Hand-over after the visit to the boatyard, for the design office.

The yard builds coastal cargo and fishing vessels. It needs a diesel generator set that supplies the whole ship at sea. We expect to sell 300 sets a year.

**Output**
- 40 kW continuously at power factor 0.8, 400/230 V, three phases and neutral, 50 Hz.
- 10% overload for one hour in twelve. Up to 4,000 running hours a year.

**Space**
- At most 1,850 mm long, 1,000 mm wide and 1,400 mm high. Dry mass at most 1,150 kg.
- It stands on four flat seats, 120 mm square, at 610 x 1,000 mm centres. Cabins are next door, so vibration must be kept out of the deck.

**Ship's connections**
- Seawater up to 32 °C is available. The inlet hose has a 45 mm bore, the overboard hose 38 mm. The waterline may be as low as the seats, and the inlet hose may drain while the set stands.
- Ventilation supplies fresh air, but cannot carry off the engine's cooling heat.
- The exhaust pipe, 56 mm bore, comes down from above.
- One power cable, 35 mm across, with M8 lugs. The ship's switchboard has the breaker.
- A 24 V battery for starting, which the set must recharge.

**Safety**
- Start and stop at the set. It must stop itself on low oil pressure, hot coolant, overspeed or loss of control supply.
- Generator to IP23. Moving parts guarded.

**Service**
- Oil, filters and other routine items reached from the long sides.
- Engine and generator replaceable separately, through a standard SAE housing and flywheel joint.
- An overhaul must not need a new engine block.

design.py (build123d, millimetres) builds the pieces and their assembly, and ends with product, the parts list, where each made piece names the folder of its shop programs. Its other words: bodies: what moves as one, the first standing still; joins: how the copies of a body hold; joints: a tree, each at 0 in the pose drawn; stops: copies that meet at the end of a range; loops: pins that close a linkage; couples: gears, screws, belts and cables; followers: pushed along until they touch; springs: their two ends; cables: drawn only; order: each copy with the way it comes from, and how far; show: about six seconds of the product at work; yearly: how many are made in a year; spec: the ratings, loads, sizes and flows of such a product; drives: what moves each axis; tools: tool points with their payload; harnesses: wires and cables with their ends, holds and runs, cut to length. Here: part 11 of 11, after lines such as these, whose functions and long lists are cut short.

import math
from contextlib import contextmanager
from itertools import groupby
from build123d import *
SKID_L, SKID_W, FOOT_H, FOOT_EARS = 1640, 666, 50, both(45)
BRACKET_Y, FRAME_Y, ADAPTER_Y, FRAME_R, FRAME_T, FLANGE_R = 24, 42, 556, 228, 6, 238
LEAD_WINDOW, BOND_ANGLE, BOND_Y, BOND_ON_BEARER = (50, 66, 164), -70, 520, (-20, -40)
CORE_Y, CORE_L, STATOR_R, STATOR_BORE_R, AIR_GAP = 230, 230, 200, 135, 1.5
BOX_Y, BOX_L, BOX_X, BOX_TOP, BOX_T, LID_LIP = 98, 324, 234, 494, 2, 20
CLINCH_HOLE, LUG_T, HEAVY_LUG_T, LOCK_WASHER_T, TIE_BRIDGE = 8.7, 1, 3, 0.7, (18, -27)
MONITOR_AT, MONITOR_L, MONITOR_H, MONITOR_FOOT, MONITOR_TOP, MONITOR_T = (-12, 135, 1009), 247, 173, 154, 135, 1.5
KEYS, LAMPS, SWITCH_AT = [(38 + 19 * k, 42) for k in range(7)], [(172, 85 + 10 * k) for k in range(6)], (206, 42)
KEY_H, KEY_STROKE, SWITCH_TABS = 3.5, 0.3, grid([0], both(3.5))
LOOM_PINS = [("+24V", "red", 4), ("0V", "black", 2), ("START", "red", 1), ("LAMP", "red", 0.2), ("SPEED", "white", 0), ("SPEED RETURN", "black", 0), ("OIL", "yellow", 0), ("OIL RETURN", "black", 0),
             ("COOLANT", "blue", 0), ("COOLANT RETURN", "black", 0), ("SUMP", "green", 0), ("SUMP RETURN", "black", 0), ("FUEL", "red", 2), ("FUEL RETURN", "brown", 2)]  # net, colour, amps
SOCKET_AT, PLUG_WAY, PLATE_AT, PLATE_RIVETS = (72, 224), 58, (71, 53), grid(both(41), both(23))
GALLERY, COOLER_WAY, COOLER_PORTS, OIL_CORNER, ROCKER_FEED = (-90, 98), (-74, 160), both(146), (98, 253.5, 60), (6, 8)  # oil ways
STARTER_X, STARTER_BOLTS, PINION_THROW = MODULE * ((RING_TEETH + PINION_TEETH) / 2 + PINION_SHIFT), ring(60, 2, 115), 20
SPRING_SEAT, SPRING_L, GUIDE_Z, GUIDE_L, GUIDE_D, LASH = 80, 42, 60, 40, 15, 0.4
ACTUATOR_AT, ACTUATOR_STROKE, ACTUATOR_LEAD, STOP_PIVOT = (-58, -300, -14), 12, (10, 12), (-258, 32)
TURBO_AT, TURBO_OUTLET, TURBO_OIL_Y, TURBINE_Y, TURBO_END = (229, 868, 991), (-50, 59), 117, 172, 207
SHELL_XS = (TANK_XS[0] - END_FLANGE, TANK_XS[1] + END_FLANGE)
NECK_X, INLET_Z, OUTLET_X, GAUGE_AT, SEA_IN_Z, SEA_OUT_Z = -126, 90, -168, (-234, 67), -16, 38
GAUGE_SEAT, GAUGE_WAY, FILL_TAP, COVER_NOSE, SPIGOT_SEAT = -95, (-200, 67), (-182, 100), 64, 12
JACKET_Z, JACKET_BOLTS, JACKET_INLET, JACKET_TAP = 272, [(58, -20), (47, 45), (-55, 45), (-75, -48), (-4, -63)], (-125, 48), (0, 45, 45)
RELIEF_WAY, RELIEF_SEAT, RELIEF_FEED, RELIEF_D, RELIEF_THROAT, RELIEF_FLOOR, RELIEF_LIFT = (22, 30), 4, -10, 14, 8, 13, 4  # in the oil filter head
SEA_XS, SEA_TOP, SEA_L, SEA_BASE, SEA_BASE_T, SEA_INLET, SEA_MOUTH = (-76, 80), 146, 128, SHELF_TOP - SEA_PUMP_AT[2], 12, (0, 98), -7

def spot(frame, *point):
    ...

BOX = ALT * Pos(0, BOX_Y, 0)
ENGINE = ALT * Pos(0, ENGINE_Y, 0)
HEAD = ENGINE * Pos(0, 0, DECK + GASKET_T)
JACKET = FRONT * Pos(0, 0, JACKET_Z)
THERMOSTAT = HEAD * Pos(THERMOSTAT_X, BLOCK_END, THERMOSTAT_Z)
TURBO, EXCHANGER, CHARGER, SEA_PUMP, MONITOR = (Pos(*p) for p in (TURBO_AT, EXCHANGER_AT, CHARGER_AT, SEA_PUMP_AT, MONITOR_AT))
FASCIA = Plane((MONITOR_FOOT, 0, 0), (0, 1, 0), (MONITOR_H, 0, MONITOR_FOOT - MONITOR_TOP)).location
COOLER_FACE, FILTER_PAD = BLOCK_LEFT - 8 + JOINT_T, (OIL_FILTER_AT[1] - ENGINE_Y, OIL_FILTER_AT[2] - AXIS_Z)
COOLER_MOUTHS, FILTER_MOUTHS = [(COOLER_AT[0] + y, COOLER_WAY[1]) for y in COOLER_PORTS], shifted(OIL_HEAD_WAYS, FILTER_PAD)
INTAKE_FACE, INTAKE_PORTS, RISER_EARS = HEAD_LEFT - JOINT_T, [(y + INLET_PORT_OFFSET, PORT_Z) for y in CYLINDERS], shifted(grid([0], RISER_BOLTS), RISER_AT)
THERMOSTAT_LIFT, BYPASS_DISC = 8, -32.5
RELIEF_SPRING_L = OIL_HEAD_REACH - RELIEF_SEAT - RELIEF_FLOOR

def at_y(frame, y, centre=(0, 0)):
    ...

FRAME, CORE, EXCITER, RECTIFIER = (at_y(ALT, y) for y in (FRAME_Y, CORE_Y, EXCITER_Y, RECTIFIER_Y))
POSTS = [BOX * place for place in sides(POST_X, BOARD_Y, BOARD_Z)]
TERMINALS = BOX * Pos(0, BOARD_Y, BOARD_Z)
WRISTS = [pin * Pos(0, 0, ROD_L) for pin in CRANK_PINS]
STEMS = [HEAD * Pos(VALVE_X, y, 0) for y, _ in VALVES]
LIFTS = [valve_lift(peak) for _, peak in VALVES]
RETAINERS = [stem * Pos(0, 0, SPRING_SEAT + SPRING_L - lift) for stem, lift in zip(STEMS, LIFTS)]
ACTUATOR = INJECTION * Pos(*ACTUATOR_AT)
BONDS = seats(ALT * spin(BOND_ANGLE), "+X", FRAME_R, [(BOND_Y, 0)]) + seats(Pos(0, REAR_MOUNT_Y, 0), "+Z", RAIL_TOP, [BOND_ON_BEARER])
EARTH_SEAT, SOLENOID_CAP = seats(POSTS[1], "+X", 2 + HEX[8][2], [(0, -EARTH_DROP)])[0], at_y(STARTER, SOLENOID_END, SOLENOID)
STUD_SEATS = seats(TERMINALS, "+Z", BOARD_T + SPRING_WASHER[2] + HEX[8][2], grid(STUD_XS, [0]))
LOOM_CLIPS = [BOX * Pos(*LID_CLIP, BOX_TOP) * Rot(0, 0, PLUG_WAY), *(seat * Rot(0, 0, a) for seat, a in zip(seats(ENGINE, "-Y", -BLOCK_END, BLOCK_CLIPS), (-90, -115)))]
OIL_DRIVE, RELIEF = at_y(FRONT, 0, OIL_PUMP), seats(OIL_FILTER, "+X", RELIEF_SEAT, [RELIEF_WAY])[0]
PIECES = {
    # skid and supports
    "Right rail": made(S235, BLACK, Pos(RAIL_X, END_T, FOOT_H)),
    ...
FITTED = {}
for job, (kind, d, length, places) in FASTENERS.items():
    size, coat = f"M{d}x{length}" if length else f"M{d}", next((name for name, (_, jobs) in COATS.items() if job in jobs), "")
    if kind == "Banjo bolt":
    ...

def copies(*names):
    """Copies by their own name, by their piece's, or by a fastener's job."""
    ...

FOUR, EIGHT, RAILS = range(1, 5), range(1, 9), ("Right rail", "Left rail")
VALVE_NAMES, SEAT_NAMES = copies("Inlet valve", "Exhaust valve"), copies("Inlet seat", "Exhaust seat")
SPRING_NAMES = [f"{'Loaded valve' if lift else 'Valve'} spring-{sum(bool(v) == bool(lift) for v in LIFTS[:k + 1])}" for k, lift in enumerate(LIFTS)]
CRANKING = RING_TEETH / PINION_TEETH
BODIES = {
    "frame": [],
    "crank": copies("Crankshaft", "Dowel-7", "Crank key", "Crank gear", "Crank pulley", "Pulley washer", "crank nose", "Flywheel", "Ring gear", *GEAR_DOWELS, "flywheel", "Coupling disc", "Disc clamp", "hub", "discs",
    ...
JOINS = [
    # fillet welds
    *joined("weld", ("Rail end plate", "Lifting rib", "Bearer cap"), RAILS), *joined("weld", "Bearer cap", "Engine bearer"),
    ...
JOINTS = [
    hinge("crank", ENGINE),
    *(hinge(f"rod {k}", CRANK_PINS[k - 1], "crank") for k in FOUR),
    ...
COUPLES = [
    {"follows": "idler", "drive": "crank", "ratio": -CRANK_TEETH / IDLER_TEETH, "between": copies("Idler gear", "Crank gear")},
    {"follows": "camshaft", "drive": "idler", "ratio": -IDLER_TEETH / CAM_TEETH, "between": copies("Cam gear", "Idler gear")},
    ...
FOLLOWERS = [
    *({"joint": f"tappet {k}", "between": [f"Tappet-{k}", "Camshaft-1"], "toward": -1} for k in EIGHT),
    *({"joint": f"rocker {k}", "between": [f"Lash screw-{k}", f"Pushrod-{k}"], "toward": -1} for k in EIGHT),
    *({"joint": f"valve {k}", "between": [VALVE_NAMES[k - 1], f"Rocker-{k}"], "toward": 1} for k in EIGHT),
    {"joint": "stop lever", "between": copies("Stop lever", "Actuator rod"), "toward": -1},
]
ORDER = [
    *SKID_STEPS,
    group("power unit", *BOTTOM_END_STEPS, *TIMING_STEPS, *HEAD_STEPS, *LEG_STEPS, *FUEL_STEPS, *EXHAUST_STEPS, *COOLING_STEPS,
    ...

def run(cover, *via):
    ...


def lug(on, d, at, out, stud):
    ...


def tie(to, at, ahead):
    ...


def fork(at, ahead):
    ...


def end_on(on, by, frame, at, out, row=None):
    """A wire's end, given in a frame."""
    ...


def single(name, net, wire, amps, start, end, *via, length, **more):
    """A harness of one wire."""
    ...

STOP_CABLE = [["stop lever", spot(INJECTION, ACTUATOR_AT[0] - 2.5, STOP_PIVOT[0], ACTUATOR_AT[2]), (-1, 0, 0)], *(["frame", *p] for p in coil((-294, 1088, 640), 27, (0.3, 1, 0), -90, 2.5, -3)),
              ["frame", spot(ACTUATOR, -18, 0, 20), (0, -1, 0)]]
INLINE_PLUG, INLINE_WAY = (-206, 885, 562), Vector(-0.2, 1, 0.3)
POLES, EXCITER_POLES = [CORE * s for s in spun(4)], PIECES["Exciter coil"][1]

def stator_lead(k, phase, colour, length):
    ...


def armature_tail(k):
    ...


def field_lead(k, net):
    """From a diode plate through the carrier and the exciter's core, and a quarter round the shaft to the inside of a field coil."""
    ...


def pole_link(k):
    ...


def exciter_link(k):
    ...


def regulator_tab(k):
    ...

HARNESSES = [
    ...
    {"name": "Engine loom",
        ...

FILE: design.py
     "wires": [
         ["BATTERY", "battery.1", "fuse.1", "1.5 mm2 red", 5], ["+24V", "fuse.2", "monitor.1", "1.5 mm2 red", 5], ["0V", "earth.1", "monitor.2", "1.5 mm2 black", 5],
         ["START", "monitor.3", "relay coil.1", "0.75 mm2 red", 1], ["LAMP", "monitor.4", "lamp.1", "0.75 mm2 red", 0.2],
         ["BATTERY", "battery.1", "charge.1", "6 mm2 red", 25], ["BATTERY", "battery.1", "relay in.1", "4 mm2 red", 10], ["SOLENOID", "relay out.1", "solenoid.1", "4 mm2 yellow", 10],
         ["SPEED", "monitor.5", "pickup.1", "0.75 mm2 white"], ["SPEED RETURN", "monitor.6", "pickup.2", "0.75 mm2 black"],
         ["OIL", "monitor.7", "oil.1", "0.75 mm2 yellow"], ["OIL RETURN", "monitor.8", "oil return.1", "0.75 mm2 black"],
         ["COOLANT", "monitor.9", "coolant.1", "0.75 mm2 blue"], ["COOLANT RETURN", "monitor.10", "coolant.2", "0.75 mm2 black"],
         ["SUMP", "monitor.11", "sump.1", "0.75 mm2 green"], ["SUMP RETURN", "monitor.12", "sump.2", "0.75 mm2 black"],
         ["FUEL", "monitor.13", "actuator.1", "0.75 mm2 red", 2], ["FUEL RETURN", "monitor.14", "actuator.2", "0.75 mm2 brown", 2],
     ]},
    {"name": "Actuator lead",
     "ends": {"coil": {"on": "Actuator-1", "by": "lead", "at": at_y(ACTUATOR, -87, ACTUATOR_LEAD).position, "out": (0, -1, 0)},
              "plug": {"by": "Mini-Fit 2", "at": INLINE_PLUG, "out": INLINE_WAY, "mates": "Engine loom.actuator"}},
     "runs": [{"via": ["coil", 100, "plug"], "cover": "sleeve"}],
     "wires": [["FUEL", "coil.1", "plug.1", "0.75 mm2 red", 2], ["FUEL RETURN", "coil.2", "plug.2", "0.75 mm2 brown", 2]]},
    {"name": "Monitor tail", "after": FITTED["monitor board"][0],
     "ends": {"socket": end_on("Loom socket-1", "lead", MONITOR, (*SOCKET_AT, 12), (0, 0, 1)), "board": {"board": "Monitor board-1", "ref": "J1"}},
     "holds": {"cheek": {"by": "tape", "on": "Front cheek-1", "at": spot(MONITOR, 60, MONITOR_L - 7, 80), "along": (-1, 0, 2)},
               "floor": {"by": "tape", "on": "Monitor case-1", "at": spot(MONITOR, 52, 173, 7), "along": (1, 0, 0)}},
     "runs": [{"via": ["socket", 74, "cheek", 148, spot(MONITOR, 38, 215, 82), spot(MONITOR, 26, 182, 30), "floor", 80, "board"], "cover": "ties"}],
     "wires": [[net + ">0V" * ("RETURN" in net), f"socket.{k + 1}", f"board.{k + 1}", f"0.75 mm2 {colour}", amps] for k, (net, colour, amps) in enumerate(LOOM_PINS)]},
    {"name": "Switch lead", "after": FITTED["monitor board"][0],
     "ends": {"switch": {**end_on("Power switch-1", "spade 4.8", MONITOR * FASCIA, (*SWITCH_AT, -21), (0, 0, -1), (0, 1, 0)), "pitch": 7}, "board": {"board": "Monitor board-1", "ref": "J2"}},
     "runs": [["board", 60, "switch"]],
     "wires": [["FUSED", "board.1", "switch.1", "1 mm2 red", 4], ["SWITCHED", "board.2", "switch.2", "1 mm2 orange", 4]]},
    *(stator_lead(k, *lead) for k, lead in enumerate((("W", "grey", 238), ("V", "black", 224), ("U", "brown", 224), ("N", "blue", 238)))),
    {"name": "Regulator supply", "after": FITTED["box feet"][-1],
     "ends": {"phase": lug("Terminal stud-3", 8, STUD_SEATS[2].position, (0, 1, 0), "+Z"), "star": lug("Terminal stud-4", 8, STUD_SEATS[3].position, (0, 1, 0), "+Z"),
              "tab 7": regulator_tab(2), "tab 8": regulator_tab(3)},
     "holds": {"studs": fork(spot(TERMINALS, 120, 62, 15), (1, 0, -0.3)), "post": tie("Terminal post-1", spot(POSTS[0], 5, *TIE_BRIDGE), (0, -1, 0)), "tabs": fork(spot(BOX, 160, 182, 252), (1, -0.3, 0))},
     "runs": [run(0, "phase", 133, spot(TERMINALS, 35, 60, 23), "studs"), run(0, "star", 66, "studs"), run(0, "studs", 86, spot(POSTS[0], 8, 62, -15), "post", 80, spot(POSTS[0], 6, -42, -32), "tabs"),
              run(0, "tabs", 41, "tab 7"), run(0, "tabs", 45, "tab 8")],
     "wires": [["U", "phase.1", "tab 7.1", "1 mm2 600 V brown", 3], ["N", "star.1", "tab 8.1", "1 mm2 600 V blue", 3]]},
    {"name": "Exciter field", "after": FITTED["box feet"][-1],
     "ends": {**{name: end_on(f"Exciter coil-{k + 1}", "solder", EXCITER_POLES[k], (x, -6, 15), (0, 0, 1)) for name, k, x in (("start", 0, 10), ("finish", 7, -10))},
              "tab X": regulator_tab(0), "tab XX": regulator_tab(1)},
     "holds": {"coils": fork(spot(EXCITER, 0, -6, 150), (0, 0, 1)), "tabs": fork(spot(BOX, 150, 148, 248), (1, 0.2, 0))},
     "runs": [run(0, "start", 64, "coils"), run(0, "finish", 64, "coils"), {**run(0, "coils", 305, spot(FRAME, 0, LEAD_WINDOW[1] + 12, FRAME_R - 3), spot(BOX, 5, 22, 262), spot(BOX, 100, 125, 250), "tabs"), "cover": "sleeve"},
              run(0, "tabs", 51, "tab X"), run(0, "tabs", 52, "tab XX")],
     "wires": [["X", "tab X.1", "start.1", "1 mm2 600 V red", 3], ["XX", "tab XX.1", "finish.1", "1 mm2 600 V black", 3]]},
    *map(exciter_link, range(7)), *map(armature_tail, range(6)), field_lead(0, "FIELD+"), field_lead(1, "FIELD-"), *map(pole_link, (0, 2, 3)),
    single("Frame bond", "PE", "16 mm2 green-yellow", 0, end_on(FITTED["frame bond"][0], "ring M6", BONDS[0], (0, 0, 0), (-1, 0, 0), (0, 0, 1)),
           lug(FITTED["skid bond"][0], 6, BONDS[1].position, (1, 1, 0), "+Z"), (85, 450, 250), (40, 400, 222), length=202),
    single("Lid bond", "PE", "4 mm2 green-yellow", 0, lug(FITTED["earth stud"][0], 8, EARTH_SEAT.position, (0, 0, 1), "-X"),
           lug(FITTED["lid clip"][0], 6, spot(LOOM_CLIPS[0], 0, 0, -BOX_T), (-1, 0, 0), "-Z"), spot(BOX, -160, 240, 380), spot(BOX, -130, 285, 470), length=327, after=FITTED["panels"][-1]),
]

product = {
    "name": "Marine diesel generator set, 40 kW",
    "yearly": 300,
    "pieces": {name: entry if "bought" in entry else {"folder": name.lower().replace(" ", "_"), **entry} for name, (entry, _) in PIECES.items()},
    "bodies": BODIES,
    "joins": JOINS,
    "joints": JOINTS,
    "loops": [{"between": [f"rod {k}", f"piston {k}"], "at": WRISTS[k - 1].position, "axis": (0, 1, 0)} for k in FOUR],
    "couples": COUPLES,
    "followers": FOLLOWERS,
    "stops": [*({"joint": f"valve {k}", "at": lift, "between": [VALVE_NAMES[k - 1], SEAT_NAMES[k - 1]]} for k, lift in zip(EIGHT, LIFTS)),
              *({"joint": "relief valve", "at": at, "between": copies("Relief plunger", stop)} for at, stop in ((0, "Oil filter head"), (RELIEF_LIFT, "Cylinder block")))],
    "springs": [*({"copy": SPRING_NAMES[k - 1], "from": ["frame", spot(STEMS[k - 1], 0, 0, SPRING_SEAT)], "to": [f"valve {k}", RETAINERS[k - 1].position]} for k in EIGHT),
                {"copy": "Relief spring-1", "from": ["relief valve", spot(RELIEF, 0, 0, RELIEF_FLOOR)], "to": ["frame", spot(RELIEF, 0, 0, RELIEF_FLOOR + RELIEF_SPRING_L)]}],
    "drives": [
        {"joint": "crank", "by": copies("Cylinder block", "Crankshaft"), "rated": 382, "peak": 420, "speed": 9000, "brake": False},  # 60 kW prime, 66 kW standby at 1500 rpm
        {"joint": "starter", "by": copies("Starter", "Starter armature"), "rated": 20, "peak": 50, "speed": 12600, "brake": False},
        {"joint": "pinion", "by": copies("Starter armature", "Starter pinion"), "rated": 100, "peak": 250, "speed": 400, "brake": False},
        {"joint": "actuator", "by": copies("Actuator", "Actuator rod"), "rated": 60, "peak": 90, "speed": 120, "brake": False},
    ],
    "tools": [{"on": "Rotor core-1", "at": spot(CORE, 0, CORE_L / 2, STATOR_BORE_R - AIR_GAP), "payload_kg": 0}],
    "cables": [{"d": 2.5, "finish": "stainless steel", "through": STOP_CABLE}],
    "harnesses": HARNESSES,
    "order": ORDER,
    "show": [
        {"move": {"key 6": KEY_STROKE, "actuator": ACTUATOR_STROKE, "pinion": PINION_THROW}, "seconds": 0.5},
        {"move": {"crank": 180, "starter": -180 * CRANKING}, "seconds": 1.2, "steady": True},
        {"move": {"key 6": 0, "pinion": 0}, "seconds": 0.2},
        {"move": {"crank": 1440, "turbo": 7200, "thermostat": THERMOSTAT_LIFT, "relief valve": RELIEF_LIFT / 2}, "seconds": 3.8, "steady": True},
        {"move": {"key 7": KEY_STROKE, "actuator": 0, "relief valve": 0}, "seconds": 0.3},
    ],
    "spec": {
        "size": [870, SKID_L, 1240],
        "grams": 1000000,
        "volts": 400, "amps": 72, "hz": 50, "watts": 40000, "ka": 0.7, "watts_lost": 4500, "cooling": "IC01", "ip": "IP23",
        "flows": [{"of": "seawater", "bar": 2, "in": at_y(SEA_PUMP, 0, SEA_INLET).position, "out": spot(EXCHANGER, SHELL_XS[0] - COVER_NOSE - 25, 0, SEA_OUT_Z), "bore": 6},
                  {"of": "air", "bar": 1, "in": spot(TURBO, *TURBO_OUTLET, 80), "out": spot(HEAD, INTAKE_FACE - 3, *INTAKE_PORTS[0]), "bore": 28},
                  {"of": "water", "bar": 1, "in": spot(JACKET, JACKET_INLET[0] + 10, JACKET_INLET[1], 0), "out": spot(THERMOSTAT, 0, -6, 0), "bore": 8},
                  {"of": "oil", "bar": 4, "in": spot(ENGINE, *OIL_CORNER), "out": spot(ENGINE, COOLER_FACE + 4, *COOLER_MOUTHS[1]), "bore": 8}],
        "mates": [["Flywheel housing-1", "SAE 3 housing"], ["Adapter-1", "SAE 3 adaptor"], ["Flywheel-1", "SAE 11.5 flywheel"], ["Coupling disc-3", "SAE 11.5 disc"],
                  ["Gland panel-1", "gland hole M50"], ["Gland panel-1", "gland hole M20"], ["Power gland-1", "gland M50"], ["Signal gland-1", "gland M20"], ["Terminal stud-1", "stud M8"]],
    },
}
